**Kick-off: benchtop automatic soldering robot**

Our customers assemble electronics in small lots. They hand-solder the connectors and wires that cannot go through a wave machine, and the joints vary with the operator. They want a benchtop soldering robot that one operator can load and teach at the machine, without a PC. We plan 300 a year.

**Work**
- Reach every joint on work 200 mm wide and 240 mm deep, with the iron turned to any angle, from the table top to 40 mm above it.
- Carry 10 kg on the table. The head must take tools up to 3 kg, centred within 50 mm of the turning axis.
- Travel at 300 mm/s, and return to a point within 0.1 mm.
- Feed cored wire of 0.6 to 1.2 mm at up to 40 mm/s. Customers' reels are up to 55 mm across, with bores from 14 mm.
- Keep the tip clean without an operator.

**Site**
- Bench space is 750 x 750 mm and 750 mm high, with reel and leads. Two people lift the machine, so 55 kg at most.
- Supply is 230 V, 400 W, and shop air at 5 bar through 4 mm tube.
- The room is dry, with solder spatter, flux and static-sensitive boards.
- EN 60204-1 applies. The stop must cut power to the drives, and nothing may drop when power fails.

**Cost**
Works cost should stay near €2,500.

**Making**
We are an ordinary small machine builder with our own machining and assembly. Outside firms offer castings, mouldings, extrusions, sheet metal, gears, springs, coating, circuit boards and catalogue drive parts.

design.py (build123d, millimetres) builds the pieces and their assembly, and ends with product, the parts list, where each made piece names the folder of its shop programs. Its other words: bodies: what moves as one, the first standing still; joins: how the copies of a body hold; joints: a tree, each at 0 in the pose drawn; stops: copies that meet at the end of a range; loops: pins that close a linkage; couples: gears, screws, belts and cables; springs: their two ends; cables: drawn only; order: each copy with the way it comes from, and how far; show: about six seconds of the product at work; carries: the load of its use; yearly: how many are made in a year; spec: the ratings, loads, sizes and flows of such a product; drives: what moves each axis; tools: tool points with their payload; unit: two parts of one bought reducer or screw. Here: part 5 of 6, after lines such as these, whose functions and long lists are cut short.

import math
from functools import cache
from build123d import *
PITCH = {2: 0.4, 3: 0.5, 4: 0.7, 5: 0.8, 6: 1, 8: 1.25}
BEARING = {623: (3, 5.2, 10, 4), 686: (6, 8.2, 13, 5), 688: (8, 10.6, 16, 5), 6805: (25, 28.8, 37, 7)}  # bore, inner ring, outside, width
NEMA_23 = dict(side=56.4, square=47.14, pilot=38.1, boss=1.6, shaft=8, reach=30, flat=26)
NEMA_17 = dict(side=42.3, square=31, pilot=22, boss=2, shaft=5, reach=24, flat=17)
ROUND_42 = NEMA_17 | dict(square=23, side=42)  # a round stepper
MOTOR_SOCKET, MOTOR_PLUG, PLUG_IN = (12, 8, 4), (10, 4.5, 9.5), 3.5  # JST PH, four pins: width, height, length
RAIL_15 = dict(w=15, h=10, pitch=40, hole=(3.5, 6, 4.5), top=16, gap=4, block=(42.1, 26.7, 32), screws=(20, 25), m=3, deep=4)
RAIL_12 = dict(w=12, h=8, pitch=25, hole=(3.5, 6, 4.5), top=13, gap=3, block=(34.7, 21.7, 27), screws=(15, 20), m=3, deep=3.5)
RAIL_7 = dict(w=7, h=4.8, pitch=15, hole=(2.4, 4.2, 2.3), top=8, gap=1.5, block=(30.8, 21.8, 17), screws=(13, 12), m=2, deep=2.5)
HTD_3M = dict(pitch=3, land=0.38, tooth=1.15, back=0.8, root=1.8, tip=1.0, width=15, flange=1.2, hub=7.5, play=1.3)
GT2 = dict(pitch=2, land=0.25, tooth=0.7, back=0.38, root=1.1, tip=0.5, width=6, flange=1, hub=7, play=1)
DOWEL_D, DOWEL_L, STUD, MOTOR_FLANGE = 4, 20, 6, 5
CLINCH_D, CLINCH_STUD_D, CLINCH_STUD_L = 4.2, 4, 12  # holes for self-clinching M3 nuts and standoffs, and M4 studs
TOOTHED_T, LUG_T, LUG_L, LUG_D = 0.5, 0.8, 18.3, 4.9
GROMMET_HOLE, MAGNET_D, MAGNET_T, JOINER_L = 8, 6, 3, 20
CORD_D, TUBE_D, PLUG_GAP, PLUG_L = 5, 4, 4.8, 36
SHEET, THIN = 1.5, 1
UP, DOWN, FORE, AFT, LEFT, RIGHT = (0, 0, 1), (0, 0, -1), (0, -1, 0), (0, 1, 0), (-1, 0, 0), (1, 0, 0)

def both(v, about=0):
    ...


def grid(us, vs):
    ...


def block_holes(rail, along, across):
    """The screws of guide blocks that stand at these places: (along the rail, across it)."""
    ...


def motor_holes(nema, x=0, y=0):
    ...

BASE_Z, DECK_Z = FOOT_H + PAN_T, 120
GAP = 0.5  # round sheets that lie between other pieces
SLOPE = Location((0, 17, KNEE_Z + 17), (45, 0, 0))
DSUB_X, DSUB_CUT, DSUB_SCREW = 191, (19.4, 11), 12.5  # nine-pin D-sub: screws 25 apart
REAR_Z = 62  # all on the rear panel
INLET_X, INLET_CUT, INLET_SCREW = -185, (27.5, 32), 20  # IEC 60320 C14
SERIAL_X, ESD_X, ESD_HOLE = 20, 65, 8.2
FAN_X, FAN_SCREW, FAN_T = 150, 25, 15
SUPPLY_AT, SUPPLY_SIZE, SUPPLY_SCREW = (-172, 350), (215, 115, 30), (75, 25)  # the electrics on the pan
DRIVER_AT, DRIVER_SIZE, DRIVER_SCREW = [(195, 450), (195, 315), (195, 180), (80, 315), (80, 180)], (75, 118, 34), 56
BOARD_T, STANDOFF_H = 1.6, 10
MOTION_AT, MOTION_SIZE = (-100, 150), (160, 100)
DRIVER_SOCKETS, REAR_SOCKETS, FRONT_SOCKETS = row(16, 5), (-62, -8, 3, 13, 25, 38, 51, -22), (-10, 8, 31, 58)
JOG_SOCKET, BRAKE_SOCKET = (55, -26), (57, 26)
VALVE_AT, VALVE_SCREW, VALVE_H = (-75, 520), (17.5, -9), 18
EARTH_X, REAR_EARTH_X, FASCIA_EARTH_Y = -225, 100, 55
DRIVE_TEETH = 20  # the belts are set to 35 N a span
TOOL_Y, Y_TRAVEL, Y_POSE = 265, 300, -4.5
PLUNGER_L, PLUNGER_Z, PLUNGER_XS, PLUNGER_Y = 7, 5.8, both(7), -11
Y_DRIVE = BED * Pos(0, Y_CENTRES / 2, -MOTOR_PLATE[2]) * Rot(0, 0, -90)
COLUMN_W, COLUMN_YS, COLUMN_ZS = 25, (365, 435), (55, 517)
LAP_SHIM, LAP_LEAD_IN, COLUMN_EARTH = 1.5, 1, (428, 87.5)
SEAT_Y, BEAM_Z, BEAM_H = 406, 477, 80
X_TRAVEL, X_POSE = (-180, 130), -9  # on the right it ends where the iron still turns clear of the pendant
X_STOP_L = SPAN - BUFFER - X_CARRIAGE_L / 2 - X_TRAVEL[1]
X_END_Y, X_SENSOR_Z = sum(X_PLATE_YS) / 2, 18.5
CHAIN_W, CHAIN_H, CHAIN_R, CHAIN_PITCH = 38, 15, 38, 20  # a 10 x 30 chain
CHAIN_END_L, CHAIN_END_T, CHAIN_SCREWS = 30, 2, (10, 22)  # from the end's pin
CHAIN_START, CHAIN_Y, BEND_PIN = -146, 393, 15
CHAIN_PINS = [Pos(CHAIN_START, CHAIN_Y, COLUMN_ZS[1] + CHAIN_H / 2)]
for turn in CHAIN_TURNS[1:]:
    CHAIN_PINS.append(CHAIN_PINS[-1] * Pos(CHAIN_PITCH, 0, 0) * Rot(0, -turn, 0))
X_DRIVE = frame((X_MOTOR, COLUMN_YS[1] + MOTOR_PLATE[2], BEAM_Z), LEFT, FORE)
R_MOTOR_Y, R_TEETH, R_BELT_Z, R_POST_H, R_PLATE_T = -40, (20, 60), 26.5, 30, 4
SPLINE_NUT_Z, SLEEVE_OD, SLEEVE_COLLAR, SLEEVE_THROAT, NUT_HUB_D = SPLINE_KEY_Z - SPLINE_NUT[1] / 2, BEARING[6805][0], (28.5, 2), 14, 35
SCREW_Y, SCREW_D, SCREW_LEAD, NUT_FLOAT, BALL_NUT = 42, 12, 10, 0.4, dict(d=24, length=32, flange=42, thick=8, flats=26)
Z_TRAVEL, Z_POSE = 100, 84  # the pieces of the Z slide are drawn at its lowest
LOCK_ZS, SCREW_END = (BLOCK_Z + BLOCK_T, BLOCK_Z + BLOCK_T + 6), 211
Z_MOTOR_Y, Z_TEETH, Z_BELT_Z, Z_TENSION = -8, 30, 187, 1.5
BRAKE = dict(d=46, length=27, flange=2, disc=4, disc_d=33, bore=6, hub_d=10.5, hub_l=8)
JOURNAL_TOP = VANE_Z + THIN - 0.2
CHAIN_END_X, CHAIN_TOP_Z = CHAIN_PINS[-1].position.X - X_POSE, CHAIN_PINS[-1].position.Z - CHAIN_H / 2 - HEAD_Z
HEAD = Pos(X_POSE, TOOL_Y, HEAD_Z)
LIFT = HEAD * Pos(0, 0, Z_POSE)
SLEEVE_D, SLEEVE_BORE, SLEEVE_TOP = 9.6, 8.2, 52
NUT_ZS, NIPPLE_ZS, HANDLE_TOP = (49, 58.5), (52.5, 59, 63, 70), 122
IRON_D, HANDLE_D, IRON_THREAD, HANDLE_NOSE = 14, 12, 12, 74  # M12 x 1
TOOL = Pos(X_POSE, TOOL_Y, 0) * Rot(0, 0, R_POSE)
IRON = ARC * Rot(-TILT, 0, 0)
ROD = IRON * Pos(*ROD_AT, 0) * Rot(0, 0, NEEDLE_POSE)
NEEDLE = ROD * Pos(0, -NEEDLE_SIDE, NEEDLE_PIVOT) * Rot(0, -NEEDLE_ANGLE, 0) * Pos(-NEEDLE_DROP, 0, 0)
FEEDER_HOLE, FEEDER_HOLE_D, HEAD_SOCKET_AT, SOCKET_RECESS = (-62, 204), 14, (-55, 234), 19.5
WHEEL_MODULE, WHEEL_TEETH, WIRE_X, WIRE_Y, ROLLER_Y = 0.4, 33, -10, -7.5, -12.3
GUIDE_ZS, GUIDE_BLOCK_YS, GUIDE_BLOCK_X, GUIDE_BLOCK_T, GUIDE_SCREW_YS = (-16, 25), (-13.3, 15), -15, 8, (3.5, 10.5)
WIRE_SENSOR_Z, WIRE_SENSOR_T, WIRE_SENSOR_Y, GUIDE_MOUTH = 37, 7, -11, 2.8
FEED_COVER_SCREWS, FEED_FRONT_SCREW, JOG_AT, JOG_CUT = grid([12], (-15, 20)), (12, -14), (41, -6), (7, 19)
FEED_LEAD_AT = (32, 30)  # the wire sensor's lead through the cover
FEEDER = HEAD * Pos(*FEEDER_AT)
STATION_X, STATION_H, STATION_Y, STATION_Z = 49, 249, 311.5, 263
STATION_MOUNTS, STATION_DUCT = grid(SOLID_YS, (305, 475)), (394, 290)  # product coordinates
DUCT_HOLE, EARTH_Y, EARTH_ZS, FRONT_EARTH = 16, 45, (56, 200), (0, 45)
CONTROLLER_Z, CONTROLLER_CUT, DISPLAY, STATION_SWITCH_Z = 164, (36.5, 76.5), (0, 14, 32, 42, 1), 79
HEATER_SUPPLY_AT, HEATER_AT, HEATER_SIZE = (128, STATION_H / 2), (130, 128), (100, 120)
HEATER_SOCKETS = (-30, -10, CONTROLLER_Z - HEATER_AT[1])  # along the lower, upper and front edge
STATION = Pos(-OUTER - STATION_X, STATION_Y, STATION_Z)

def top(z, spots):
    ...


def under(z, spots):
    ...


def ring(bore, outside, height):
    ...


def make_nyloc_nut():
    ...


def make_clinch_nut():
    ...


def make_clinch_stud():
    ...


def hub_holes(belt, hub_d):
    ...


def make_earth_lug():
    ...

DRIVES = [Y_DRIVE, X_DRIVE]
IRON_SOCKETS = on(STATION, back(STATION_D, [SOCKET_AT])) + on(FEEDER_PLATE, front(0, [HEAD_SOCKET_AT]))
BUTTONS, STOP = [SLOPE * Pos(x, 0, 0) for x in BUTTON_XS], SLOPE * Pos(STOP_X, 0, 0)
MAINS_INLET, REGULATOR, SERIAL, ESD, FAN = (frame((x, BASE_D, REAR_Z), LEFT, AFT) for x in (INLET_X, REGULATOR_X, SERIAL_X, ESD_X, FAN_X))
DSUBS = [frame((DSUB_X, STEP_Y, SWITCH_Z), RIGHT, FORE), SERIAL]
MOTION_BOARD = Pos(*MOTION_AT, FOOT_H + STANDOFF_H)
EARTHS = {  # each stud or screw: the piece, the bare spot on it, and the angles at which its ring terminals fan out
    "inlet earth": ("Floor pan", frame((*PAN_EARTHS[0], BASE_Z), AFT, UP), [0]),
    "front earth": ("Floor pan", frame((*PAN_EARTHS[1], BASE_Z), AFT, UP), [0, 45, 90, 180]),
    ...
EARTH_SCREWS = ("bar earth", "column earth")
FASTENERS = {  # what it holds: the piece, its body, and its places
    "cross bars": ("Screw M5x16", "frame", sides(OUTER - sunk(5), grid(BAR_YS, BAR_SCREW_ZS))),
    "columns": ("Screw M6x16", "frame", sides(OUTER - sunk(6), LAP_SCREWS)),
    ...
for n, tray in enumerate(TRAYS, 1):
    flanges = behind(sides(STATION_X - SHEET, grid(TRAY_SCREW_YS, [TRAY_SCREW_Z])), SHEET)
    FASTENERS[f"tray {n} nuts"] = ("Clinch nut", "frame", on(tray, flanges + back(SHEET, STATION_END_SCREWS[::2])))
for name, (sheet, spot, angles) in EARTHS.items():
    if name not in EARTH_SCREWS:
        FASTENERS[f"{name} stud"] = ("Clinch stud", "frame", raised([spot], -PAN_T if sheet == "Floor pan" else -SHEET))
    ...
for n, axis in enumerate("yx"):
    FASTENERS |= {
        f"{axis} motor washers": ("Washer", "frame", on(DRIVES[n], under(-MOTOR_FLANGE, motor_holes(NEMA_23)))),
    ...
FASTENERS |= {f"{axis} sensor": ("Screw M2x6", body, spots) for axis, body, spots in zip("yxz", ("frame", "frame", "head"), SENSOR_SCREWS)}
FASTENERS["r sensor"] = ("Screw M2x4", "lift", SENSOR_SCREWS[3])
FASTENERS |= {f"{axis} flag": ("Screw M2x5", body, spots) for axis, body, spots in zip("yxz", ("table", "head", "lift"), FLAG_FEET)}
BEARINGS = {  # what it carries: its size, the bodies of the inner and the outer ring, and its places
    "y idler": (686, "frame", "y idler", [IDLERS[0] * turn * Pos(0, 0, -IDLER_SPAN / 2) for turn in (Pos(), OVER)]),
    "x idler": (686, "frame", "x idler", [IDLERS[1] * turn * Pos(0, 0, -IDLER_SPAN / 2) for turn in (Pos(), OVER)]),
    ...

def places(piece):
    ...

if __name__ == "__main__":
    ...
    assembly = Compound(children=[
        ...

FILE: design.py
        *[place * make_nyloc_nut() for place in places("Nyloc nut")],  # Nyloc nut
        *[place * make_clinch_nut() for place in places("Clinch nut")],  # Clinch nut
        *[place * make_clinch_stud() for place in places("Clinch stud")],  # Clinch stud
        *[place * ring(4.3, 8, TOOTHED_T) for place in places("Toothed washer")],  # Toothed washer
        *[place * make_earth_lug() for place in places("Earth lug")],  # Earth lug
    ])


# ================================================================ product
def one(*names):
    return [name if name[-1].isdigit() and "-" in name[-3:] else f"{name}-1" for name in names]


def each(name, last, first=1):
    return [f"{name}-{k}" for k in range(first, last + 1)]


def numbers(table, use):
    """The numbers of the copies in one line of a table."""
    uses = list(table)
    before = sum(len(table[other][-1]) for other in uses[: uses.index(use)] if table[other][0] == table[use][0])
    return range(before + 1, before + 1 + len(table[use][-1]))


def fasteners(use):
    return [f"{FASTENERS[use][0]}-{k}" for k in numbers(FASTENERS, use)]


def rings(use, which):
    return [f"Bearing {BEARINGS[use][0]} {which}-{k}" for k in numbers(BEARINGS, use)]


def body(name, *copies):
    small = [copy for use, (piece, where, spots) in FASTENERS.items() if where == name for copy in fasteners(use)]
    races = [copy for use, (size, *where, spots) in BEARINGS.items() for which, at in zip(("inner", "outer"), where) if at == name for copy in rings(use, which)]
    return one(*copies) + small + races


def point(at, *xyz):
    return [round(c, 3) for c in (at * Pos(*xyz)).position]


def way(at, direction=UP):
    return [round(c, 5) + 0 for c in (at * Pos(direction)).position - at.position]


def put(copies, direction=None, travel=30):
    """A list as the direction is a path of straight moves, from the place outward."""
    step = {"put": [copy if copy[0] == "@" else one(copy)[0] for copy in ([copies] if isinstance(copies, str) else copies)]}
    if direction and isinstance(direction[0], (list, tuple)):
        return step | {"path": [list(move) for move in direction]}
    return step | {"from": list(direction), "travel": travel} if direction else step


def group(name, direction, travel, *steps):
    return [{"group": name, "steps": flat(steps)}, put(f"@{name}", direction, travel)]


def flat(steps):
    return [step for part in steps for step in ([part] if isinstance(part, dict) else part)]


def fasten(*uses, travel=40):
    """A step for each side that these fasteners come from."""
    steps = []
    for use in uses:
        ways = [way(place) for place in FASTENERS[use][2]]
        for direction in sorted(set(map(tuple, ways))):
            steps.append(put([copy for copy, w in zip(fasteners(use), ways) if tuple(w) == direction], direction, travel))
    return steps


def press(use, direction=None, only=slice(None)):
    """Bearings go in one by one."""
    pairs = list(zip(rings(use, "inner"), rings(use, "outer"), BEARINGS[use][3]))[only]
    return [put([inner, outer], direction or way(place, DOWN), 25) for inner, outer, place in pairs]


def wound(copy):
    return {"put": one(copy), "in_place": "wound"}


def thread(male, d, z0, z1, pitch=None, at=Pos()):
    return {"male": male, "d": d, "pitch": pitch or PITCH[d], "from": point(at, 0, 0, z0), "to": point(at, 0, 0, z1)}


def tapped(spots, m, depth):
    return [thread(False, m, 0, -depth, at=place) for place in spots]


def made(material, finish, *names, **more):
    return {name: {"folder": name.lower().replace(" ", "_"), "material": material, "finish": finish, **more} for name in names}


def bought(name, finish, grams, *threads, **more):
    return {"bought": name, "finish": finish, "grams": grams, **({"threads": list(threads)} if threads else {}), **more}


def hinge(name, carrier, moves, at, **more):
    return {"name": name, "type": "hinge", "on": carrier, "moves": moves, "at": point(at, 0, 0, 0), "axis": way(at), **more}


def slide(name, carrier, moves, at, axis, ends, **more):
    return {"name": name, "type": "slide", "on": carrier, "moves": moves, "at": point(at, 0, 0, 0), "axis": list(axis), "range": list(ends), **more}


def stops(joint, ends, *pairs):
    return [{"joint": joint, "at": end, "between": one(*pair)} for end, pair in zip(ends, pairs)]


def spring(copy, at, length, first, second):
    return {"copy": f"{copy}-1", "from": [first, point(at, 0, 0, 0)], "to": [second, point(at, 0, 0, length)]}


def guide(axis, name, rail, rail_grams, block_grams):
    holes = tapped(top(rail["top"], block_holes(rail, [0], [0])), rail["m"], rail["deep"])
    return {f"{axis} rail": bought(name, "steel", rail_grams), f"{axis} block": bought(name, "steel", block_grams, *holes)}


def pulley_thread(belt, hub_d, bore):
    return tapped(hub_holes(belt, hub_d), 3, (hub_d - bore) / 2)

def earth(*names, travel=30):
    """A stud is pressed in from outside, and the ring terminals go on one by one."""
    steps = []
    for name in names:
        spot = EARTHS[name][1]
        steps += [] if name in EARTH_SCREWS else [put(fasteners(f"{name} stud"), way(spot, DOWN))]
        steps += [put(copy, way(spot), travel) for use in (f"{name} tooth", f"{name} lugs", name) for copy in fasteners(use)]
    return steps


def deck_path(hand):
    """Over the side plate's edge, out from under the Y carriage, and away."""
    return [[0, 0, 3], [15 * hand, -3, 0], [0, 0, 20], [250 * hand, 0, 0]]


def belt_drive(n, axis):
    """Motor, idler and belt of Y (n = 1) or X (n = 2)."""
    inward, outward = way(DRIVES[n - 1]), way(DRIVES[n - 1], DOWN)
    return flat([
        group(f"{axis} motor", outward, 50,
              put([f"Belt motor-{n}", f"Belt rotor-{n}"]), put(f"Motor plate-{n}", inward), fasten(f"{axis} motor washers", f"{axis} motor", travel=70),
              put(f"Drive pulley-{n}", inward), fasten(f"{axis} pulley")),
        fasten(f"{axis} washers", f"{axis} motor plate", travel=70),
        put(f"Idler pin-{n}", inward, 50), fasten(f"{axis} idler nut"),
        group(f"{axis} idler", inward, 50, put(f"Idler-{n}"), press(f"{axis} idler", only=slice(1)), put(f"Idler spacer-{n}", inward), press(f"{axis} idler", only=slice(1, 2))),
        put(f"E-clip-{n}", way(DRIVES[n - 1], LEFT), 12),
        wound(f"{axis.upper()} belt"), put(f"Belt block-{n}", inward, 60), put(f"Belt keeper-{n}", inward, 60),
    ])


ALUMINIUM, EXTRUDED, STEEL_SHEET, STAINLESS, TURNED = "aluminium 6061-T6", "aluminium 6063-T6", "steel DC01", "stainless steel 304", "stainless steel 303"
STRONG_SHEET = "mild steel S235"
WHITE, BLACK = "white paint", "black plastic"
MOTOR_17 = tapped(top(0, motor_holes(NEMA_17)), 3, 4.5)
SUPPLY_THREADS = tapped(under(0, grid(both(SUPPLY_SCREW[1]), both(SUPPLY_SCREW[0]))), 4, 4)
M4_STUD, GUIDE_THREAD = thread(True, 4, 0, -STUD), thread(True, 5, -1.5, -GUIDE_BLOCK_T)
STANDARDS = {"Screw": "ISO4762", "Button screw": "ISO7380", "Set screw": "ISO4026", "Nut": "ISO4032"}
Y_RANGE = [end - Y_POSE for end in both(Y_TRAVEL / 2)]
X_RANGE = [end - X_POSE for end in X_TRAVEL]
Z_RANGE = [-Z_POSE, Z_TRAVEL - Z_POSE]
BELT_RATIO = 360 / (DRIVE_TEETH * HTD_3M["pitch"])
LINKS, LYING = len(CHAIN_PINS) - 1, 10
ROLLING = {k: f"link {k + 1}" for k in range(LYING, LINKS)}

PIECES = {
    **made(ALUMINIUM, WHITE, "Left side plate", "Right side plate", "Column cap", "Loom cap"),
    **made(EXTRUDED, WHITE, "Left column", "Right column", "Beam"),
    **made(ALUMINIUM, "aluminium", "Cross bar", "Y bed", "Motor plate", "Idler", "Belt block", "End block", "Y carriage", "Saddle", "Table", "Fixture plate",
           "X carriage", "Back plate", "Head floor", "Z slide", "Z arm", "Z bearing block", "Z motor shelf", "R motor plate", "Shaft cap",
           "Shaft clamp", "Arc plate", "Iron slider", "Iron holder", "Needle clamp",
           "Feeder plate", "Feeder body", "Feeder lid", "Guide block", "Pinch lever", "Feed knob", "Spool spindle", "Spool collar"),
    **made(ALUMINIUM, "black paint", "Jet block"),
    **made(STEEL_SHEET, WHITE, "Fascia", "Rear panel", "Head cover", "Head cover side", "Head cap"),
    **made(STRONG_SHEET, WHITE, "X cover strip", "Pendant hook"),
    **made(STRONG_SHEET, "light grey paint", "Y cover strip"),
    **made(STRONG_SHEET, "zinc steel", "Chain bracket"),
    **made(STEEL_SHEET, "light grey paint", "Station case", "Station lid", "Station tray", "Feeder cover"),
    **made(STEEL_SHEET, "#e6b422 paint", "Station front"),
    **made(STEEL_SHEET, "#cfcfbf paint", "Cleaner case", "Cleaner side"),
    **made(STEEL_SHEET, "zinc steel", "Floor pan", "Deck shim", "Lap shim", "Belt keeper", "Flag", "R vane", "R sensor plate", "Retainer", "R retainer"),
    **made(STAINLESS, "chrome", "Left deck", "Right deck", "Rear deck"),
    **made("stainless steel 430", "blackened steel", "Waste drawer"),  # magnetic
    **made(TURNED, "stainless steel", "Tip sleeve", "Needle rod", "Needle holder", "Feed shaft"),
    **made(TURNED, "stainless steel", "Idler pin", threads=[thread(True, 6, -2, -13)]),
    **made(TURNED, "stainless steel", "Inlet guide", "Outlet guide", threads=[GUIDE_THREAD]),
    **made(TURNED, "stainless steel", "Heater nipple", threads=[thread(True, IRON_THREAD, z0, z1, 1) for z0, z1 in ((NIPPLE_ZS[0], NIPPLE_ZS[1] - 2), (NIPPLE_ZS[2] + 2, NIPPLE_ZS[3]))]),
    **made(TURNED, "stainless steel", "Iron handle", threads=[thread(False, IRON_THREAD, NIPPLE_ZS[2], NIPPLE_ZS[3] + 0.5, 1)]),
    **made(TURNED, "stainless steel", "Sleeve nut", threads=[thread(False, IRON_THREAD, NUT_ZS[1], SLEEVE_TOP + 0.2, 1)]),
    **made(ALUMINIUM, "aluminium", "Guide block", threads=tapped(top(GUIDE_BLOCK_T / 2, [(WIRE_X, WIRE_Y)]), 5, GUIDE_BLOCK_T)),
    **made("brass C360", "brass", "Feed pinion", "Feed gear"),
    **made("steel C45", "blackened steel", "Feed wheel"),
    **made("spring steel", "steel", "Balance spring", "Float spring", "Pinch spring"),
    **made("FR4", "green", "Motion board", "Heater board"),
    **made(STAINLESS, "stainless steel", "Air nozzle"),
    **made(TURNED, "stainless steel", "Spline sleeve"),
    **{name: {"bought": f"{STANDARDS[kind]} {size}", "finish": "zinc steel"} for name, *more in FASTENERS.values() for kind, gap, size in [name.rpartition(" ")] if kind in STANDARDS},
    **{f"Bearing {size} {which}": {"bought": f"BEARING {size}"} for size in BEARING for which in ("inner", "outer")},
    "Dowel": {"bought": f"ISO2338 {DOWEL_D}x{DOWEL_L}"},
    "Washer": {"bought": "ISO7089 M4"},
    "Washer M3": {"bought": "ISO7089 M3"},
    "Standoff": {"bought": f"STANDOFF M3x{STANDOFF_H}"},
    "Clinch nut": {"bought": "CLINCH M3"},
    "Clinch stud": {"bought": f"STUD M4x{CLINCH_STUD_L}"},
    "Nyloc nut": {"bought": "ISO10511 M3"},
    "Magnet": {"bought": f"MAGNET {MAGNET_D}x{MAGNET_T}"},
    "E-clip": {"bought": "DIN6799 5"},
    "Circlip": bought("circlip DIN 471 25 x 1.2", "blackened steel", 1.9, flexible=True),
    "Idler spacer": bought("spacer sleeve 6 x 8 x 6", "steel", 1),
    "Shim": bought("shim washer 3 x 5 x 1", "steel", 0.1),
    "Bearing shim": bought("shim ring 13 x 16 x 0.3", "steel", 0.2),
    "Large washer": bought("large washer ISO 7093 M4", "zinc steel", 0.8),
    "Key": bought("parallel key DIN 6885 A 2 x 2 x 6", "steel", 0.2),
    "Spline key": bought("parallel key DIN 6885 A 3 x 3 x 12", "steel", 0.8),
    "Ball plunger": bought("ball plunger M3 x 7, 4 N, with thread lock", "stainless steel", 0.2, thread(True, 3, 0, -PLUNGER_L)),
    "Thumb screw": bought("knurled thumb screw DIN 464 M3x6", "stainless steel", 4, thread(True, 3, 0, -6)),
    "Hanger screw": bought("shoulder screw 4 x 20 M3", "stainless steel", 3, thread(True, 3, 0, -5)),
    "Pivot screw": bought("shoulder screw 4 x 6, M3, 12.9", "blackened steel", 2, thread(True, 3, 0, -7)),
    "Spring post": bought("spring anchor post M3 x 12", "steel", 1.2, thread(True, 3, 0, -STUD)),
    "Pillar": bought("hexagon pillar M4 x 30, male and female", "zinc steel", 10, M4_STUD, thread(False, 4, R_POST_H, R_POST_H - 9)),
    "Stop pillar": bought("hexagon pillar M4 x 50, male and female", "zinc steel", 16, M4_STUD, thread(False, 4, X_STOP_L, X_STOP_L - 9)),
    "Buffer": bought("urethane rubber buffer 15 x 15 M4, 90 Shore A", "black rubber", 7, M4_STUD, material="rubber"),
    "Bumper": bought("urethane rubber buffer 10 x 10 M4, 95 Shore A", "black rubber", 3, M4_STUD, material="rubber"),
    "Foot": bought("rubber foot with stud 30 x 15, M8 x 20, 40 kg", "black rubber", 30, thread(True, 8, 0, 20), material="rubber"),
    "Loom grommet": bought("rubber grommet 11.5 for a 14 mm hole", "black rubber", 1, material="rubber", flexible=True),
    "Grommet": bought("rubber grommet for an 8 mm hole, 8 x 5, 1.5 mm panel", "black rubber", 0.5, material="rubber", flexible=True),
    "Deck grommet": bought("rubber grommet for an 8 mm hole, 8 x 5, 2 mm panel", "black rubber", 0.5, material="rubber", flexible=True),
    "Duct grommet": bought("rubber grommet for a 16 mm hole, 16 x 12, 1.5 mm panel", "black rubber", 1.3, material="rubber", flexible=True),
    "Edge guard": bought("self-adhesive rubber grommet strip, cut to length", "black rubber", 0.5, material="rubber"),
    "Belt motor": bought("stepper motor NEMA 23, 56 long, shaft 8 x 30, 1.2 N m 2.8 A", "black paint", 580),
    "Belt rotor": bought("stepper motor NEMA 23, 56 long, shaft 8 x 30, 1.2 N m 2.8 A", "steel", 120),
    "Head motor": bought("stepper motor NEMA 17, 40 long, 0.42 N m 1.7 A", "black paint", 245, *MOTOR_17),
    "Head rotor": bought("stepper motor NEMA 17, 40 long, 0.42 N m 1.7 A", "steel", 35),
    "Feed motor": bought("round hybrid stepper motor 42 x 34, 0.26 N m 1.3 A", "aluminium", 180, *tapped(top(0, motor_holes(ROUND_42)), 3, 4.5)),
    "Feed rotor": bought("round hybrid stepper motor 42 x 34, 0.26 N m 1.3 A", "steel", 25),
    "Motor plug": bought("plug JST PH, four pins", "white plastic", 0.3),
    "Lead connector": bought("latching in-line connector, plug and socket, three pins", BLACK, 1.5),
    "Brake": bought("spring-applied brake 0.5 N m, 24 V 7 W, bore 6, 46 x 27 with its friction plate", "blackened steel", 200),
    "Brake disc": bought("spring-applied brake 0.5 N m, 24 V 7 W, bore 6, 46 x 27 with its friction plate", "steel", 13),
    "Drive pulley": bought("timing pulley HTD 3M, 20 teeth, bore 8", "aluminium", 12, *pulley_thread(HTD_3M, 14, 8)),
    "R pulley": bought("timing pulley GT2, 20 teeth, bore 5", "aluminium", 6, *pulley_thread(GT2, 16, 5)),
    "Z pulley": bought("timing pulley GT2, 30 teeth, bore 5", "aluminium", 9, *pulley_thread(GT2, 16, 5)),
    "Screw pulley": bought("timing pulley GT2, 30 teeth, bore 6", "aluminium", 9, *pulley_thread(GT2, 16, 6)),
    "Nut pulley": bought("timing pulley GT2, 60 teeth, bore 25", "aluminium", 24, *pulley_thread(GT2, NUT_HUB_D, SLEEVE_OD)),
    "Y belt": bought("timing belt HTD 822-3M-15", "black rubber", 30, material="rubber", flexible=True),
    "X belt": bought("timing belt HTD 870-3M-15", "black rubber", 32, material="rubber", flexible=True),
    "Z belt": bought("timing belt GT2 160-2GT-6", "black rubber", 1.5, material="rubber", flexible=True),
    "R belt": bought("timing belt GT2 164-2GT-6", "black rubber", 1.5, material="rubber", flexible=True),
    **guide("Y", "linear guide MGN15C, rail 400", RAIL_15, 424, 59),
    **guide("X", "linear guide MGN12C, rail 445", RAIL_12, 289, 34),
    **guide("Z", "linear guide MGN12C, rail 175", RAIL_12, 114, 34),
    **guide("Float", "linear guide MGN7H, rail 38", RAIL_7, 8, 15),
    "Ball screw": bought("ball screw 12 x 10, ends machined", "steel", 136, thread(True, 8, LOCK_ZS[0] - 1, LOCK_ZS[1], 1)),
    "Ball nut": bought("ball screw 12 x 10, ends machined", "steel", 105),
    "Lock nut": bought("bearing lock nut M8 x 1", "blackened steel", 4, thread(False, 8, 0, LOCK_ZS[1] - LOCK_ZS[0], 1)),
    "Spline shaft": bought("ball spline 10 with keyed nut 21 x 33, shaft ends machined", "steel", 106, thread(False, 4, JOURNAL_TOP, JOURNAL_TOP - 10)),
    "Spline nut": bought("ball spline 10 with keyed nut 21 x 33, shaft ends machined", "steel", 55),
    "Home sensor": bought("slotted optical sensor 24 V 15 mA with lead", BLACK, 3),
    "Wire sensor": bought("optical wire motion sensor 24 V 15 mA with lead", BLACK, 5),
    **{name: bought("nylon cable chain 10 x 30, R38, pitch 20, with snap-open bars", "#2a2c30 plastic", 4, material="PA6") for name in ("Chain fixed end", "Chain link", "Chain moving end")},
    "Heater": bought("induction heater for a soldering iron, 48 V 150 W, with thermocouple", "ceramic", 12),
    "Tip": bought("iron-plated soldering tip, 1.2 point, for that heater", "tin", 4),
    "Thermal fuse": bought("thermal fuse 240 C, 250 V 10 A", "tin", 1),
    "Cord elbow": bought("angled cord guard, silicone", "grey rubber", 2, material="silicone"),
    "Cord clip": bought("nylon P-clip 5 mm, 10 wide, M4, black", BLACK, 0.6, material="PA6", flexible=True),
    "Needle": bought("wire feed needle 1.8 x 1.4", "stainless steel", 0.3),
    "Push button": bought("metal push button 19 mm, 24 V 2 A", "stainless steel", 20, thread(True, 19, 0, -16, 1)),
    "Push button nut": bought("metal push button 19 mm, 24 V 2 A", "stainless steel", 3, thread(False, 19, 0, 3, 1)),
    "Stop switch": bought("emergency stop 16 mm, two break contacts, 24 V 3 A", "yellow plastic", 14, thread(True, 16, 0, -12, 1)),
    "Stop mushroom": bought("emergency stop 16 mm, two break contacts, 24 V 3 A", "red plastic", 6),
    "Stop switch nut": bought("emergency stop 16 mm, two break contacts, 24 V 3 A", BLACK, 1, thread(False, 16, 0, 4, 1)),
    "Main switch": bought("lit rocker switch, red, two poles, 250 V 10 A", BLACK, 9, material="PA6"),
    "Red rocker": bought("lit rocker switch, red, two poles, 250 V 10 A", "red plastic", 1),
    "Heater switch": bought("lit rocker switch, green, two poles, 250 V 10 A", BLACK, 9, material="PA6"),
    "Green rocker": bought("lit rocker switch, green, two poles, 250 V 10 A", "green plastic", 1),
    "Jog switch": bought("rocker switch, forward-off-back, 24 V 1 A", "light grey plastic", 4, material="PA6"),
    "Temperature controller": bought("panel temperature controller, 12 V, thermocouple input, ready contact", BLACK, 110, material="ABS"),
    "Display": bought("panel temperature controller, 12 V, thermocouple input, ready contact", "#30485a plastic", 3),
    "D-sub socket": bought("D-sub socket, nine pins", "zinc steel", 8, *tapped(top(-SHEET, grid(both(DSUB_SCREW), [0])), 3, 4)),
    "Jack post": bought("D-sub jack post M3", "zinc steel", 1, thread(True, 3, 0, -5)),
    "D-sub plug": bought("moulded D-sub plug of the pendant's lead", "#2038a8 plastic", 22),
    "Mains inlet": bought("mains inlet IEC C14 with fuse, 250 V 4 A", BLACK, 22),
    "Mains filter": bought("mains filter 250 V 6 A", "zinc steel", 70),
    "Toothed washer": bought("toothed lock washer DIN 6798 A4.3", "zinc steel", 0.2),
    "Earth lug": bought("ring terminal M4", "tin", 1.5),
    "ESD socket": bought("earth socket 4 mm", "nickel", 6, thread(True, 8, 0, -14, 0.75)),
    "ESD socket nut": bought("earth socket 4 mm", "nickel", 1, thread(False, 8, 0, 2.5, 0.75)),
    "Iron socket": bought("panel socket GX16, five pins", "chrome", 10, thread(True, 16, 0, 10, 1)),
    "Iron socket nut": bought("panel socket GX16, five pins", "chrome", 1.2, thread(False, 16, 0, 2, 1)),
    "Iron plug": bought("cord plug GX16, five pins", "chrome", 16, thread(False, 16, 4, 10, 1)),
    "Fan": bought("fan 60 x 15, 24 V 1.5 W", BLACK, 24),
    "Fan wheel": bought("fan 60 x 15, 24 V 1.5 W", BLACK, 11),
    "Power supply": bought("enclosed power supply 230 V to 24 V 200 W", "aluminium", 660, *SUPPLY_THREADS),
    "Heater supply": bought("enclosed power supply 230 V to 48 V 200 W", "aluminium", 660, *SUPPLY_THREADS),
    "Stepper driver": bought("stepper driver 20 to 50 V, 4.2 A peak", "black paint", 280),
    "Air regulator": bought("miniature filter regulator, 8 bar, push-in 4", "aluminium", 130),
    "Air valve": bought("solenoid valve 3/2, 24 V 3 W, 8 bar, push-in 4", "aluminium", 120),
    "Air fitting": bought("push-in fitting M5 for 4 mm tube", "nickel", 4, thread(True, 5, 0, -4)),
    "Pendant": bought("teach pendant, 5 V 1 W", "dark grey plastic", 290),
    "Pendant screen": bought("teach pendant, 5 V 1 W", "#8fd0e8 plastic", 15),
    "Pendant keypad": bought("teach pendant, 5 V 1 W", "#dfe6ea plastic", 12),
    "Pendant loop": bought("teach pendant, 5 V 1 W", "orange plastic", 3),
}

BODIES = {
    "frame": one("Cross bar"),
    "table": body("table", *each("Y block", 4), "Y carriage", "Saddle", "Table", "Fixture plate", "Belt block", "Belt keeper", "Flag"),
    "head": body("head", *each("X block", 4), "X carriage", "Belt block-2", "Belt keeper-2", "Flag-2", "Back plate", "Head floor", "Head cover", "Head cover side", "Head cap",
                 "Chain bracket", "Chain moving end", "Z rail", "Z bearing block", "Bearing shim", "Z motor shelf", "Retainer", *each("Head motor", 2), *each("Bumper", 2),
                 "Spring post", "Balance spring", "Home sensor-3", "R retainer", "R motor plate", *each("Pillar", 4), "R belt", "Z belt", "Brake", *each("Motor plug", 3), *each("Lead connector", 4),
                 "Feeder plate", "Loom grommet", "Grommet-2", "Feeder body", "Feeder lid", "Feeder cover", "Jog switch", "Feed motor", *each("Guide block", 2), "Inlet guide", "Outlet guide",
                 "Pivot screw", "Pinch spring", "Wire sensor", "Spool spindle", *each("Spool collar", 2), "Iron socket-2", "Iron socket nut-2", "Iron plug-2"),
    "lift": body("lift", *each("Z block", 2), "Z slide", "Z arm", "Ball nut", "Retainer-2", "Spring post-2", "Flag-3", "R sensor plate", "Home sensor-4"),
    "tool": body("tool", "Spline shaft", "Shaft cap", "R vane", "Shaft clamp", "Cord clip", "Arc plate"),
    "slider": body("slider", "Iron slider", "Float block", "Float spring"),
    "iron": body("iron", "Iron holder", "Float rail", "Hanger screw", "Iron handle", "Heater nipple", "Heater", "Thermal fuse", "Tip", "Tip sleeve", "Sleeve nut", "Cord elbow"),
    "needle": body("needle", "Needle rod", "E-clip-3", "Needle clamp", "Needle holder", "Needle"),
    "y rotor": body("y rotor", "Belt rotor", "Drive pulley"),
    "x rotor": body("x rotor", "Belt rotor-2", "Drive pulley-2"),
    "y idler": body("y idler", "Idler"),
    "x idler": body("x idler", "Idler-2"),
    "z screw": body("z screw", "Ball screw", "Lock nut", "Screw pulley", "Key", "Brake disc"),
    "z rotor": body("z rotor", "Head rotor", "Z pulley"),
    "r rotor": body("r rotor", "Head rotor-2", "R pulley"),
    "spline nut": body("spline nut", "Spline sleeve", "Spline nut", "Spline key", "Circlip", "Nut pulley"),
    "feed rotor": body("feed rotor", "Feed rotor", "Feed pinion"),
    "feed shaft": body("feed shaft", "Feed shaft", "Feed gear", "Feed wheel", "Feed knob"),
    "lever": body("lever", "Pinch lever"),
    "roller": body("roller"),
    "drawer": body("drawer", "Waste drawer"),
    "fan": body("fan", "Fan wheel"),
    **{name: [f"Chain link-{k + 1}"] for k, name in ROLLING.items()},
}

CLINCHED = {"motion standoffs": "Floor pan", "heater standoffs": "Station case", "fascia nuts": "Fascia", "rear nuts": "Rear panel", "bracket nuts": "Chain bracket",
            "case nut": "Station case", "lid nut": "Station lid", "tray 1 nuts": "Station tray", "tray 2 nuts": "Station tray-2", "case studs": "Cleaner case", "side studs": "Cleaner side",
            **{f"{name} stud": sheet for name, (sheet, *more) in EARTHS.items() if name not in EARTH_SCREWS}}
JOINS = [[*one(a, b), kind] for kind, pairs in {
    "press": [
        *zip(fasteners("column dowels"), ["Left side plate"] * 2 + ["Right side plate"] * 2),
        *grid(fasteners("beam dowels"), ["Beam"]), *grid(fasteners("table dowels"), ["Y carriage"]), *grid(fasteners("head dowels"), ["X carriage"]),
        *[(copy, sheet) for use, sheet in CLINCHED.items() for copy in fasteners(use)],
        *grid(rings("y idler", "outer"), ["Idler"]), *grid(rings("x idler", "outer"), ["Idler-2"]),
        *zip(rings("feed shaft", "outer"), ("Feeder body", "Feeder lid")),
        (rings("screw end", "outer")[0], "Z motor shelf"), ("Key", "Ball screw"), ("Spline key", "Spline nut"),
        ("Cord elbow", "Iron handle"),
        ("D-sub plug", "D-sub socket"), ("D-sub plug-2", "Pendant"),  # plugged in by hand, and locked by their own captive screws
        *zip(each("Motor plug", 3), ("Head motor", "Head motor-2", "Feed motor")),
    ],
    "clamp": [("Shaft clamp", "Spline shaft"), ("Iron holder", "Iron handle")],
    "snap": [("Main switch", "Fascia"), ("Heater switch", "Fascia"), ("Main switch-2", "Station front"), ("Temperature controller", "Station front"),
             ("Jog switch", "Feeder cover"), ("Circlip", "Spline sleeve"), ("Grommet", "Rear panel"), ("Grommet-2", "Feeder cover"),
             ("Deck grommet", "Left deck"), ("Duct grommet", "Station case"), ("Loom grommet", "Feeder plate")],
    "crimp": [("Needle", "Needle holder"), ("Thermal fuse", "Heater")],
    "glue": [("Magnet", "Jet block"), ("Air nozzle", "Jet block"), ("Edge guard", "Loom cap")],
    "weld": [("Head cover side", "Head cover"), ("Head cap", "Head cover"), ("Head cap", "Head cover side"), ("Cleaner side", "Cleaner case")],
    "rests": [("Pendant loop", "Pendant hook")],
}.items() for a, b in pairs]

ORDER = flat([
    put(each("Cross bar", 3)), put("Left side plate", LEFT), put("Right side plate", RIGHT), fasten("cross bars"), earth("bar earth"),
    group("y axis", UP, 100,
          put("Y bed"), put(each("Y rail", 2), UP), fasten("y rails"), put(each("Y block", 4), FORE, 290), belt_drive(1, "y"),
          group("front end", UP, 50, put("End block"), put("Buffer", AFT), put("Home sensor", AFT), fasten("y sensor")),
          group("rear end", UP, 50, put("End block-2"), put("Buffer-2", FORE)), fasten("end blocks")),
    fasten("bed"),
    group("fascia", FORE, 120,
          put("Fascia"), fasten("fascia nuts"), earth("fascia earth", travel=110), put(each("Push button", 5), way(SLOPE), 50), put(each("Push button nut", 5), way(SLOPE, DOWN), 50),
          put(["Stop switch", "Stop mushroom"], way(SLOPE), 50), put("Stop switch nut", way(SLOPE, DOWN), 50),
          put(["Main switch", "Red rocker"], FORE), put(["Heater switch", "Green rocker"], FORE), put("D-sub socket", AFT, 90), fasten("pendant socket")),
    group("rear panel", AFT, 120,
          put("Rear panel"), fasten("rear nuts", travel=90), earth("panel earth", travel=100), put("Mains inlet", AFT), put("Air regulator", AFT), put("D-sub socket-2", FORE, 100), put("ESD socket", AFT), put("ESD socket nut", FORE, 100),
          put(["Fan", "Fan wheel"], FORE, 100), put("Grommet", AFT), fasten("inlet", "regulator", "serial socket", "fan"), fasten("fan nuts", travel=90)),
    group("pan", DOWN, 60,
          put("Floor pan"), put(fasteners("motion standoffs"), DOWN), put(each("Foot", 4), DOWN), fasten("feet"), earth("inlet earth", "front earth", "rear earth"),
          put(["Power supply", *each("Stepper driver", 5), "Mains filter", "Air valve", "Motion board"], UP, 50), fasten("supply", "drivers", "filter", "valve", "motion board")),
    fasten("pan sides", "pan ends"), put(each("Deck shim", 2), UP),
    group("y carriage", UP, 50, put("Y carriage"), put("Flag", FORE), fasten("y flag", "table dowels")), fasten("y carriage", "y clamp"),
    put("Y cover strip", UP, 60), fasten("y strip"), put("Saddle", UP), put("Table", UP), fasten("table"),
    group("fixture", UP, 30, put("Fixture plate"), fasten("plungers")), fasten("fixture"),
    group("bridge", [[GAP, 0, 0], [0, 0, 150]], None,
          put("Beam"), belt_drive(2, "x"), put(each("X rail", 2), FORE, 60), fasten("x rails", travel=60), put(each("X block", 4), LEFT, 290),
          group("x carriage", FORE, 70, put("X carriage"), put("Flag-2", LEFT), fasten("x flag", "head dowels")), fasten("x carriage", "x clamp", travel=70),
          fasten("beam dowels"),
          group("left column", LEFT, 50, put("Left column"), put(["Buffer-3", "Home sensor-2"], RIGHT), fasten("x sensor"), earth("column earth")),
          group("right column", RIGHT, 90, put("Right column"), put("Stop pillar", LEFT), put("Buffer-4", LEFT, 50)),
          fasten("beam"), put("X cover strip", FORE), fasten("x strip")),
    put("Lap shim", [[0, 69.5, 0], [0, 0, 70]]), fasten("column dowels", "columns"),
    put("Back plate", FORE), fasten("back plate"), put(["Z rail", "Home sensor-3", "Spring post"], FORE), fasten("z rail", "z sensor"),
    put("Z block", UP, 150), put("Z block-2", UP, 120),
    group("z slide", FORE, 50, put("Z slide"), put(["Flag-3", "Spring post-2"], AFT), fasten("z flag")), fasten("z slide"),
    group("z drive", FORE, 120,
          put("Z arm"), press("spline shaft", UP), put("Retainer-2", UP), fasten("shaft retainer"), put("Spline shaft", DOWN, 60),
          put("Shaft cap", UP), put("R vane", UP), fasten("vane washer", "vane"),
          group("r sensor", LEFT, 30, put("R sensor plate"), put("Home sensor-4", RIGHT), fasten("r sensor")), fasten("sensor plate"),
          put(["Ball screw", "Ball nut"], DOWN, 90), fasten("ball nut"),
          group("bearing block", UP, 50,
                put("Z bearing block"), press("screw head", UP, slice(1)), put("Bearing shim", UP), press("screw head", UP, slice(1, 2)),
                put("Retainer", UP), fasten("z retainer"), put("Bumper-2", DOWN)),
          put("Lock nut", UP)),
    fasten("arm", "bearing block", travel=60), put("Screw pulley", UP, 70), fasten("screw pulley"),
    group("z motor", UP, 70, put("Z motor shelf"), press("screw end", DOWN), put(["Head motor", "Head rotor"], UP), fasten("z washers", "z motor"), put("Z pulley", DOWN), fasten("z pulley")),
    wound("Z belt"), fasten("shelf"),  # the belt hangs loose round the screw before the shelf goes on
    put("Key", RIGHT, 45), put(["Brake", "Brake disc"], UP, 50), fasten("brake"),
    group("r drive", DOWN, 130,
          put("Head floor"), press("spline nut", DOWN), put("R retainer", DOWN), fasten("r retainer"),
          group("spline nut", DOWN, 50, put("Spline sleeve"), put("Spline nut", UP, 40), put("Spline key", AFT)), put("Circlip", UP, 40),
          put("Nut pulley", UP), fasten("nut pulley"), put(["Bumper", *each("Pillar", 4)], UP, 50),
          group("r motor", UP, 50, put("R motor plate"), put(["Head motor-2", "Head rotor-2"], UP), fasten("r motor"), put("R pulley", DOWN), fasten("r pulley")),
          wound("R belt"), fasten("r washers", "r plate", travel=50)),
    fasten("floor washers", "floor"), put("Balance spring", RIGHT), put([*each("Motor plug", 2), *each("Lead connector", 3)], LEFT),
    group("chain bracket", UP, 30, put("Chain bracket"), fasten("bracket nuts")), fasten("chain bracket"),
    group("chain", AFT, 70, put("Chain fixed end"), [{"put": one(copy), "in_place": "opened"} for copy in (*each("Chain link", LINKS), "Chain moving end")]),  # the cheeks spring over the pins
    fasten("chain on beam", "chain on head"),
    put(["Loom cap", "Column cap"], UP), fasten("caps"), put("Edge guard", UP),
    group("feeder", LEFT, 60,
          put("Feeder body"), press("feed shaft", RIGHT, slice(1)),
          group("feed shaft", RIGHT, 50, put("Feed shaft"), put("Feed gear", RIGHT), fasten("feed gear")),
          group("feed motor", RIGHT, 50,
                put("Feeder lid"), press("feed shaft", LEFT, slice(1, 2)), put(["Feed motor", "Feed rotor"], RIGHT), fasten("feed motor"), put("Feed pinion", LEFT), fasten("pinion")),
          fasten("feeder lid"), put("Feed wheel", LEFT), fasten("feed wheel"),
          group("outlet", LEFT, 30, put("Guide block"), put("Outlet guide", DOWN)), group("inlet", LEFT, 30, put("Guide block-2"), put("Inlet guide", UP)), fasten("guide blocks"),
          put("Wire sensor", LEFT), fasten("wire sensor"), put(["Motor plug-3", "Lead connector-4"], UP, 60),
          fasten("pivot shim"),
          group("lever", LEFT, 30, put("Pinch lever"), fasten("inner shim"), press("roller", LEFT), fasten("outer shim", "roller")),
          put("Pivot screw", LEFT), put("Pinch spring", FORE), fasten("pinch"),
          group("knob", LEFT, 30, put("Feed knob"), fasten("knob")),
          group("feeder cover", UP, 70, put("Feeder cover"), put("Jog switch", FORE), put("Grommet-2", UP)), fasten("feeder cover"),
          put("Feeder plate", AFT), fasten("feeder"), put("Loom grommet", AFT), put("Iron socket-2", AFT), put("Iron socket nut-2", FORE, 100),
          fasten("spindle"), put("Spool collar", FORE), put("Spool spindle", FORE), put("Spool collar-2", FORE), fasten("front collar")),
    fasten("feeder plate"),
    group("head cover", FORE, 170, put("Head cover"), put("Head cover side", RIGHT), put("Head cap", UP)), fasten("cover", "cover top"),
    group("tool", DOWN, 25,
          put("Iron holder"), put("Float rail", way(IRON, RIGHT)), fasten("float rail"), put("Float block", way(IRON, DOWN), 50),
          put("Iron slider", way(IRON, RIGHT)), fasten("float block"), put("Float spring", way(IRON, AFT)), put("Hanger screw", way(IRON)),
          group("iron", way(IRON, DOWN), 70,
                put("Heater nipple"), put("Heater", way(IRON), 70), put("Thermal fuse", way(IRON)), put("Iron handle", way(IRON)),
                put("Tip", way(IRON, DOWN)), put("Tip sleeve", way(IRON, DOWN), 60), put("Sleeve nut", way(IRON, DOWN), 70)),
          fasten("handle"), put("Cord elbow", way(IRON)),
          group("needle", way(IRON, DOWN), 40,
                put("Needle rod"), put("Needle clamp", way(NEEDLE, FORE)), fasten("needle clamp"), put("Needle holder", way(NEEDLE)), fasten("needle holder"), put("Needle", way(NEEDLE, DOWN))),
          put("E-clip-3", way(ROD, LEFT), 12), fasten("rod"),
          put("Arc plate", way(IRON, RIGHT)), fasten("tilt washers", "tilt"), put("Shaft clamp", way(TOOL, LEFT)), fasten("arc plate"),
          put("Cord clip", way(TOOL, FORE)), fasten("clip washer", "cord clip")),
    fasten("shaft flat", "shaft clamp"), put("Iron plug-2", FORE),
    group("station", LEFT, 30,
          put("Station case"), put(fasteners("heater standoffs"), RIGHT), fasten("case nut"), earth("low earth", "high earth", travel=100), put("Duct grommet", RIGHT),
          put("Heater board", LEFT, 100), fasten("heater board", travel=100),
          put("Iron socket", FORE, 200), put("Iron socket nut", AFT)),
    fasten("station", travel=110),
    *[group(f"tray {n}", LEFT, 110, put(f"Station tray-{n}"), fasten(f"tray {n} nuts", travel=20), earth(f"tray {n} earth")) for n in (1, 2)], fasten("trays"),
    group("station lid", LEFT, 50, put("Station lid"), fasten("lid nut"), earth("lid earth"), put("Heater supply", RIGHT), fasten("supply washers", "heater supply")), fasten("station lid"),
    group("station front", FORE, 70, put("Station front"), earth("plate earth"), put(["Temperature controller", "Display"], FORE, 70), put(["Main switch-2", "Red rocker-2"], FORE)),
    fasten("station front"), put("Iron plug", AFT),
    # The decks go on last, when all the leads are connected
    put("Rear deck", AFT, 230), put("Right deck", deck_path(1)),
    group("left deck", deck_path(-1), None,
          put("Left deck"), put("Deck grommet", UP),
          group("cleaner", UP, 30,
                put("Cleaner case"), put(fasteners("case studs"), UP, 15), group("cleaner side", LEFT, 30, put("Cleaner side"), put(fasteners("side studs"), UP, 110)),
                group("jet", [[0, 0, -1], [0, 90, 0]], None, put("Jet block"), put("Magnet", AFT), put("Air fitting", DOWN)), fasten("jet block"), put("Air nozzle", FORE)),
          fasten("cleaner")),
    fasten("deck"), group("drawer", [[0, 60, 0], [0, 0, 10], [0, 220, 0]], None, put("Waste drawer"), fasten("pull", "pull nut")),
    put("Pendant hook", FORE), fasten("hook"),
    put(["Pendant", "Pendant screen", "Pendant keypad", "Pendant loop"], [[0, 0, 7.5], [0, -50, 0]]),
    put("D-sub plug", FORE), put("D-sub plug-2", DOWN, 12),
])


def at(name, place, direction):
    return [[name, [round(c, 2) for c in Vector(place)], [round(c, 4) + 0 for c in Vector(direction).normalized()]]]


def laid(name, radius, *corners, base=Pos()):
    """Straight runs that are joined by bends."""
    spots = [Vector(point(base, *corner)) for corner in corners]
    ways = [(b - a).normalized() for a, b in zip(spots, spots[1:])]
    marks = [(spots[0], ways[0])]
    for spot, before, after in zip(spots[1:], ways, ways[1:]):
        reach = radius * math.tan(math.radians(before.get_angle(after)) / 2)
        marks += [(spot - before * reach, before), (spot + after * reach, after)]
    marks.append((spots[-1], ways[-1]))
    return [at(name, *mark)[0] for k, mark in enumerate(marks) if k == 0 or (mark[0] - marks[k - 1][0]).length > 0.2]


def cable(d, finish, *runs):
    return {"d": d, "finish": finish, "through": [mark for run in runs for mark in run]}


def lead(d, finish, *corners, base=Pos()):
    return cable(d, finish, laid("frame", 3.5 * d, *corners, base=base))


def rolling(y, z):
    """Through each link that bends, at the y and z of the run on the beam."""
    return [at(name, point(CHAIN_PINS[k], CHAIN_PITCH / 2, y - CHAIN_Y, z - CHAIN_Z), way(CHAIN_PINS[k], RIGHT))[0] for k, name in {LYING - 1: "frame", **ROLLING}.items()]


def loom(d, start, x, y, z, end):
    """Up the left column from x, y, in an arch over the rim of its cap, and through the chain at y, z; the end is in the head's coordinates."""
    arch = [(x - 4, y, z + LOOM_ARCH), (CHAIN_START - CHAIN_END_L, y, z)]
    chain_exit = (CHAIN_END_X - CHAIN_SCREWS[0], y - TOOL_Y, LOOM_Z + CHAIN_Z - z)
    return laid("frame", 3.5 * d, *start, (x, y, start[-1][2]), (x, y, 330), (x - 4, y, 430), *arch, (CHAIN_START, y, z)) + rolling(y, z) + laid("head", 3.5 * d, chain_exit, *end, base=HEAD)


def motor_loom(driver, z, y, *end):
    x0, y0 = DRIVER_AT[driver][0] - DRIVER_SIZE[0] / 2, DRIVER_AT[driver][1] + DRIVER_PLUG
    riser = x0 - z / 4
    return cable(4, DARK, loom(4, [(x0, y0, PLUG_Z), (riser, y0, PLUG_Z), (riser, y0, z), (riser, y, z)], -242.6, y, CHAIN_Z - MOTOR_LAYER, end))


def sensor_loom(x, y, *end):
    return loom(3, [(x, BOARD_REAR, PLUG_Z), (x, y, PLUG_Z), (x, y, 53)], -246.4, y, CHAIN_Z + SENSOR_LAYER, end)


def driver_lead(driver, y, *corners):
    return lead(4, DARK, (BOARD_RIGHT, y, PLUG_Z), *corners, (DRIVER_AT[driver][0] - DRIVER_SIZE[0] / 2, DRIVER_AT[driver][1] - DRIVER_PLUG, PLUG_Z))


def panel_lead(d, x, y, control, depth):
    return lead(d, GREY, (x, BOARD_FRONT, PLUG_Z), (x, y, PLUG_Z), (control.position.X, y, PLUG_Z), point(control, 0, 0, -(y - control.position.Y) * math.sqrt(2)), point(control, 0, 0, -depth))


def in_station(*corners):
    return [point(STATION, *corner) for corner in corners]


def lug(name, k=0, beyond=0):
    """The mouth of a ring terminal, or a point so far beyond it."""
    return point(FASTENERS[f"{name} lugs"][2][k], LUG_L - 1 + beyond, 0, LUG_D / 2)


def bond(name, k, *corners, to=None, base=Pos()):
    """An earth lead from a ring terminal, and to the first one on another stud."""
    return lead(2.5, EARTH, lug(name, k), lug(name, k, LUG_TAIL), *[point(base, *corner) for corner in corners], *([lug(to, 0, LUG_TAIL), lug(to)] if to else []))


DARK, GREY, MAINS, EARTH = "black rubber", "light grey plastic", "brown plastic", "green plastic"
CHAIN_Z, PLUG_Z, DRIVER_PLUG = COLUMN_ZS[1] + CHAIN_H / 2, BASE_Z + 14, 30
LUG_TAIL = 11
BOARD_RIGHT, (BOARD_FRONT, BOARD_REAR) = MOTION_AT[0] + MOTION_SIZE[0] / 2 - 3, both(MOTION_SIZE[1] / 2 - 3, MOTION_AT[1])
DRIVER_YS, REAR_XS, FRONT_XS = ([MOTION_AT[k] + u for u in us] for k, us in ((1, DRIVER_SOCKETS), (0, REAR_SOCKETS), (0, FRONT_SOCKETS)))
HEATER_YS = [HEATER_AT[0] - x for x in HEATER_SOCKETS[:2]]
MAINS_Y, BOND_Y, READY_Y = (STATION_DUCT[0] + y for y in (-1, 3, -4.7))  # side by side through the station's grommet
DUCT_Z = STATION_DUCT[1] - STATION_Z
VALVE_Z = BASE_Z + VALVE_H / 2
LOOM_Z = CHAIN_TOP_Z + CHAIN_H / 2  # in the head
MOTOR_LAYER, SENSOR_LAYER = 1, 3  # from the middle of the chain, outward and inward
LOOM_ARCH = 6  # above the run on the beam
R_LOOP_R, R_LOOP_Z = 17, 84  # in the head: the R sensor's lead hangs in a loop that rolls through Z's whole stroke
BREAKOUT = (54, 0, 1)  # on the feeder: here the cores of the jog switch and the wire sensor leave the motor's lead
CORD_Y, CORD_LOW = CHAIN_Y + 11, (-82, 280, 258)
SLACK_FRONT, SLACK_X = (-30, -40, 341), -38  # the cord's turn under the shaft clamp: its front on the tool, and its end from the elbow

# 230 V, 4 A fuse: inlet, filter, red switch; from there the 24 V supply, and by the green switch and the left column the station's switch and 48 V supply.
# Earth: the inlet has a stud and nut of its own on the zinc-plated pan. From the pan's front stud: the 24 V supply, the left column, the station and the fascia;
#   from its rear stud: the rear panel, the ESD socket and the cross bar. The side plates and decks are earthed by their screws' bare threads.
#   From the station case's two studs: its front, both trays, its lid, its supply, and the iron's socket for the tip.
#   Ties hold the leads and the chain's ends; no tie is drawn
# 24 V, 8.3 A: the motion board, the fan (0.06 A), the air valve (0.13 A, by a transistor), the four home sensors and the wire sensor (15 mA each, one input each).
# 24 V for the drives, by the board's stop relay and soft start: five drivers of 4.2 A peak, each with a five-core lead for supply, step and direction (2 A at most).
#   Y and X motors 2.8 A (0.75 mm2; X by the right column); Z and R motors 1.7 A and feed motor 1.3 A (0.34 mm2; by the left column and the chain).
#   The Z brake (0.29 A, by a transistor; two cores of the Z motor's lead) hangs on this rail, so it closes at a stop and at a power cut. No axis has an encoder.
#   One contact of the stop button breaks the relay's coil; the other is an input. After a stop the rail stays off until the start button is pressed.
# 5 V, 1 A, made on the motion board: the processor, the five buttons, the pendant, the serial port, and the temperature controller's ready contact.
#   The jog switch and the wire sensor use five cores of the feed motor's lead. The program halts if the iron is not ready or the wire does not move.
# 48 V, 4.2 A: the heater board's full bridge, which drives the iron (4.5 A, 150 W) by the five-core cord and the thermal fuse; its 12 V feeds the temperature controller, which reads the tip.
CABLES = [
    lead(4, MAINS, point(MAINS_INLET, 0, 3, -24), (-185, 550, 65), (-165, 541, 36), (-165, 524, 36)),
    lead(4, MAINS, (-165, 486, 36), (-165, 464, 36), (-236, 464, 36), (-236, 52, 35), (-193, 52, 35), (-193, 35, 35)),
    lead(4, MAINS, (-193, 35, 39), (-193, 60, 39), (-193, 100, 44), (-193, 200, 44), (-200, 230, 34), (-200, 250, 34)),
    lead(3, MAINS, (-191, 35, 29), (-191, 48, 29), (-149, 48, 29), (-149, 35, 29)),
    lead(5, DARK, (-147, 35, 39), (-147, 80, 39), (-244, 80, 46), (-244, MAINS_Y, 46), (-244, MAINS_Y, STATION_DUCT[1]),
         *in_station((8, MAINS_Y - STATION_Y, DUCT_Z), (8, 40, DUCT_Z), (8, 40, 83.5), (2, 18.5, 83.5))),
    lead(2.5, EARTH, point(MAINS_INLET, 0, 7, -24), (INLET_X, 528, 69), (EARTH_X, 528, 69), lug("inlet earth", 0, LUG_TAIL), lug("inlet earth")),
    bond("front earth", 0, (-210, 232, 34), (-210, 250, 34)),
    bond("front earth", 1, (-232, 240, 22), (-232, COLUMN_EARTH[0], 22), to="column earth"),
    bond("front earth", 2, (-244, BOND_Y, 23), (-244, BOND_Y, STATION_DUCT[1]), *in_station((24, BOND_Y - STATION_Y, DUCT_Z), (24, 62, 50), (24, 17, 56)), to="low earth"),
    bond("front earth", 3, (-215, 110, 80), (-197, FASCIA_EARTH_Y, 80), to="fascia earth"),
    bond("rear earth", 0, to="panel earth"),
    bond("rear earth", 1, (ESD_X, 548, REAR_Z), point(ESD, 0, 0, -22)),
    bond("rear earth", 2, to="bar earth"),
    bond("low earth", 1, (42, 8, 38), to="plate earth", base=STATION),

    bond("low earth", 2, (43, EARTH_Y, 4.5), to="tray 1 earth", base=STATION),
    bond("low earth", 3, (10, 100, 45), (-10, 109, 25), (-31.5, 109, 25), base=STATION),
    bond("high earth", 0, (44.5, EARTH_Y, STATION_H - 4.5), to="tray 2 earth", base=STATION),
    bond("high earth", 1, to="lid earth"),
    bond("high earth", 2, (30, 100, 225), (30, 160, 225), (17, 182, 218), base=STATION),
    lead(2, GREY, *in_station((-6, 53.5, 150), (-6, 64, 150), (-6, 64, 110), (34, 66, 42), (34, READY_Y - STATION_Y, DUCT_Z)), (-252, READY_Y, STATION_DUCT[1]), (-252, READY_Y, 240),
         (-246.6, 378.6, 150), (-246.6, 378.6, 53), (REAR_XS[7], 378.6, 53), (REAR_XS[7], 235, 53), (REAR_XS[7], 215, PLUG_Z), (REAR_XS[7], BOARD_REAR, PLUG_Z)),
    lead(5, DARK, (REAR_XS[0], 250, 34.5), (REAR_XS[0], 225, 34.5), (REAR_XS[0], BOARD_REAR, PLUG_Z)),
    driver_lead(2, DRIVER_YS[0], (135, DRIVER_YS[0], PLUG_Z), (135, 150, PLUG_Z)),
    driver_lead(0, DRIVER_YS[1], (-4, DRIVER_YS[1], PLUG_Z), (-4, DRIVER_YS[1], 60), (123, DRIVER_YS[1], 60), (123, 420, 60), (123, 420, PLUG_Z)),
    driver_lead(4, DRIVER_YS[2]),
    driver_lead(1, DRIVER_YS[3], (12, DRIVER_YS[3], PLUG_Z), (12, 247, PLUG_Z), (135, 247, PLUG_Z), (135, 285, PLUG_Z)),
    driver_lead(3, DRIVER_YS[4], (0, DRIVER_YS[4], PLUG_Z), (0, 285, PLUG_Z)),
    lead(5, DARK, (157.5, 345, PLUG_Z), (132, 345, PLUG_Z), (132, 455.5, 50), point(Y_DRIVE, 0, NEMA_23["side"] / 2, -48.5)),
    lead(5, DARK, (157.5, 480, PLUG_Z), (139, 480, PLUG_Z), (139, 480, 68), (139, 384, 68), (243.5, 384, 68), (243.5, 384, BEAM_Z), (244, 488, BEAM_Z), point(X_DRIVE, -NEMA_23["side"] / 2, 0, -48)),
    motor_loom(3, 60, 380.2, (-32, 115.2, LOOM_Z + MOTOR_LAYER), (-33, 92, 230), (-33, 45, 230), (-28.2, 20, 236), (-28.2, Z_MOTOR_Y + MOTOR_PLUG[0] / 2, 236)),
    motor_loom(4, 68, 384.4, (-27, 119.4, LOOM_Z + MOTOR_LAYER), (-27, 96, 218.5), (-27, 10, 218.5), (-28.2, R_MOTOR_Y, 218.5), (-28.2, R_MOTOR_Y, 80.25)),
    motor_loom(2, 76, 388.6, (-30, 123.6, LOOM_Z + MOTOR_LAYER), (FEEDER_HOLE[0], 123.6, FEEDER_HOLE[1]), (FEEDER_HOLE[0], 72, FEEDER_HOLE[1]), (-55, 40, FEEDER_HOLE[1]), (-55, 40, 179)),
    cable(2, DARK, laid("head", 7, (-BRAKE["d"] / 2, SCREW_Y, 214), (-35.5, SCREW_Y, 214), (-35.5, 2, 214), (-35.5, 2, 227), (-29, 6, 236), base=HEAD)),
    lead(2, DARK, point(MOTION_BOARD, *BRAKE_SOCKET, 8), point(MOTION_BOARD, *BRAKE_SOCKET, 22), (-43, 300, 47), (18, 349, 40), (42.5, 349, 36)),
    cable(2, GREY, laid("head", 7, (-7, GUIDE_BLOCK_YS[1], WIRE_SENSOR_Z), (-7, FEED_LEAD_AT[1], WIRE_SENSOR_Z), (-7, FEED_LEAD_AT[1], 51.5), (*FEED_LEAD_AT, 51.5), (*FEED_LEAD_AT, BREAKOUT[2]), BREAKOUT, base=FEEDER)),
    *[cable(1.2, GREY, laid("head", 5, (JOG_AT[0], -16.5, JOG_AT[1] + k * JOG_CUT[1] / 4), (JOG_AT[0], -7, JOG_AT[1] + k * JOG_CUT[1] / 4), (BREAKOUT[0] + 1.2 * k, *BREAKOUT[1:]), base=FEEDER)) for k in (-1, 0, 1)],
    lead(3, GREY, point(MOTION_BOARD, *JOG_SOCKET, 8), point(MOTION_BOARD, *JOG_SOCKET, 22), (-20, 108, 46), (126, 108, 46), (126, 214, 46), (157.5, 214, 36)),
    lead(3, GREY, (FRONT_XS[3], BOARD_FRONT, PLUG_Z), (FRONT_XS[3], 67, 40), (23, 67, 40), (23, 67, 120), (23, 62, 130.5)),
    lead(3, GREY, (REAR_XS[4], BOARD_REAR, PLUG_Z), (REAR_XS[4], 400.5, PLUG_Z), (REAR_XS[4], 400.5, 53), (-245, 400.5, 53), (-245, 400.5, 320), (-251, 397, 360),
         (-251, 397, BEAM_Z + X_SENSOR_Z), (-233, 397, BEAM_Z + X_SENSOR_Z), (-229, 392.5, BEAM_Z + X_SENSOR_Z)),
    cable(3, GREY, sensor_loom(REAR_XS[5], 382.3, (-33.5, 117.3, LOOM_Z - SENSOR_LAYER), (-33.5, 97, 222), (-33.5, 69, 222), (-33.5, 69, 165), (-30, 73, 145))),
    cable(3, GREY, sensor_loom(REAR_XS[6], 386.5, (-25, 121.5, LOOM_Z - SENSOR_LAYER), (-25, 98, 224.5), (-25, 10, 224.5), (-33, -16, 224.5), (-33, -16, 195), (-33, 34, 175), (-33, 34, R_LOOP_Z)),
          at("head", point(HEAD, -32, R_LOOP_R, R_LOOP_Z - R_LOOP_R), FORE), at("head", point(HEAD, -31, 0, R_LOOP_Z), UP),
          at("lift", point(LIFT, -31, 0, 44), UP), at("lift", point(LIFT, -25.5, 0, 72), (1, 0, 3))),
    *[panel_lead(2, FRONT_XS[2] + 5 - 2.5 * k, 64 - 2.5 * k, button, 37) for k, button in enumerate(BUTTONS)],
    *[cable(2, DARK, at("frame", point(a, 3, 0, -37), way(a, DOWN)), at("frame", point(b, -3, 0, -37), way(b, UP))) for a, b in zip(BUTTONS, BUTTONS[1:])],  # their common return
    panel_lead(4.5, FRONT_XS[1], 76, STOP, 35),
    lead(3, GREY, (FRONT_XS[0], BOARD_FRONT, PLUG_Z), (FRONT_XS[0], 46, 25), (DSUB_X, 46, 25), point(DSUBS[0], 0, 0, -12)),
    lead(3, GREY, (REAR_XS[1], BOARD_REAR, PLUG_Z), (REAR_XS[1], 558, 40), (SERIAL_X, 558, REAR_Z), point(SERIAL, 0, 0, -12)),
    *[lead(1.5, colour, (REAR_XS[2] + u, BOARD_REAR, PLUG_Z), (REAR_XS[2] + u, 486 - u, 22), (FAN_X - 15 + u, 486 - u, 22), (FAN_X - 15 + u, 568.5, 34.5)) for u, colour in ((1, "red plastic"), (-1, DARK))],
    lead(3, DARK, (REAR_XS[3], BOARD_REAR, PLUG_Z), (REAR_XS[3], 460, PLUG_Z), (-28, 460, PLUG_Z), (-28, VALVE_AT[1] - 11, PLUG_Z)),
    lead(4, MAINS, (-2, 18.5, 74.2), (-2, 33, 74.2), (-2, 33, 25), (-2, 90, 25), (-31.5, 90, 25), base=STATION),
    lead(4, DARK, (-33.5, HEATER_YS[0], 25), (33, HEATER_YS[0], 25), (33, HEATER_YS[0], 68), base=STATION),
    lead(CORD_D, GREY, (33, HEATER_YS[1], 179), (33, HEATER_YS[1], 215), (15, 168, 215), (15, 182, 215), base=STATION),
    lead(3, GREY, (0, 53.5, CONTROLLER_Z), (0, 66, CONTROLLER_Z), (33, 66, CONTROLLER_Z), (33, 83, CONTROLLER_Z), base=STATION),
    cable(CORD_D, GREY,
          laid("frame", 18, point(IRON_SOCKETS[0], 0, 0, 22), point(IRON_SOCKETS[0], 0, 0, 55), (-294, 556.5, CHAIN_Z), (-215, 556.5, CHAIN_Z), (-215, CORD_Y, CHAIN_Z), (CHAIN_START, CORD_Y, CHAIN_Z)),
          rolling(CORD_Y, CHAIN_Z),
          laid("head", 18, point(HEAD, CHAIN_END_X - CHAIN_SCREWS[0], CORD_Y - TOOL_Y, LOOM_Z), point(HEAD, HEAD_SOCKET_AT[0], CORD_Y - TOOL_Y, LOOM_Z), point(IRON_SOCKETS[1], 0, 0, -20), point(IRON_SOCKETS[1], 0, 0, -8))),
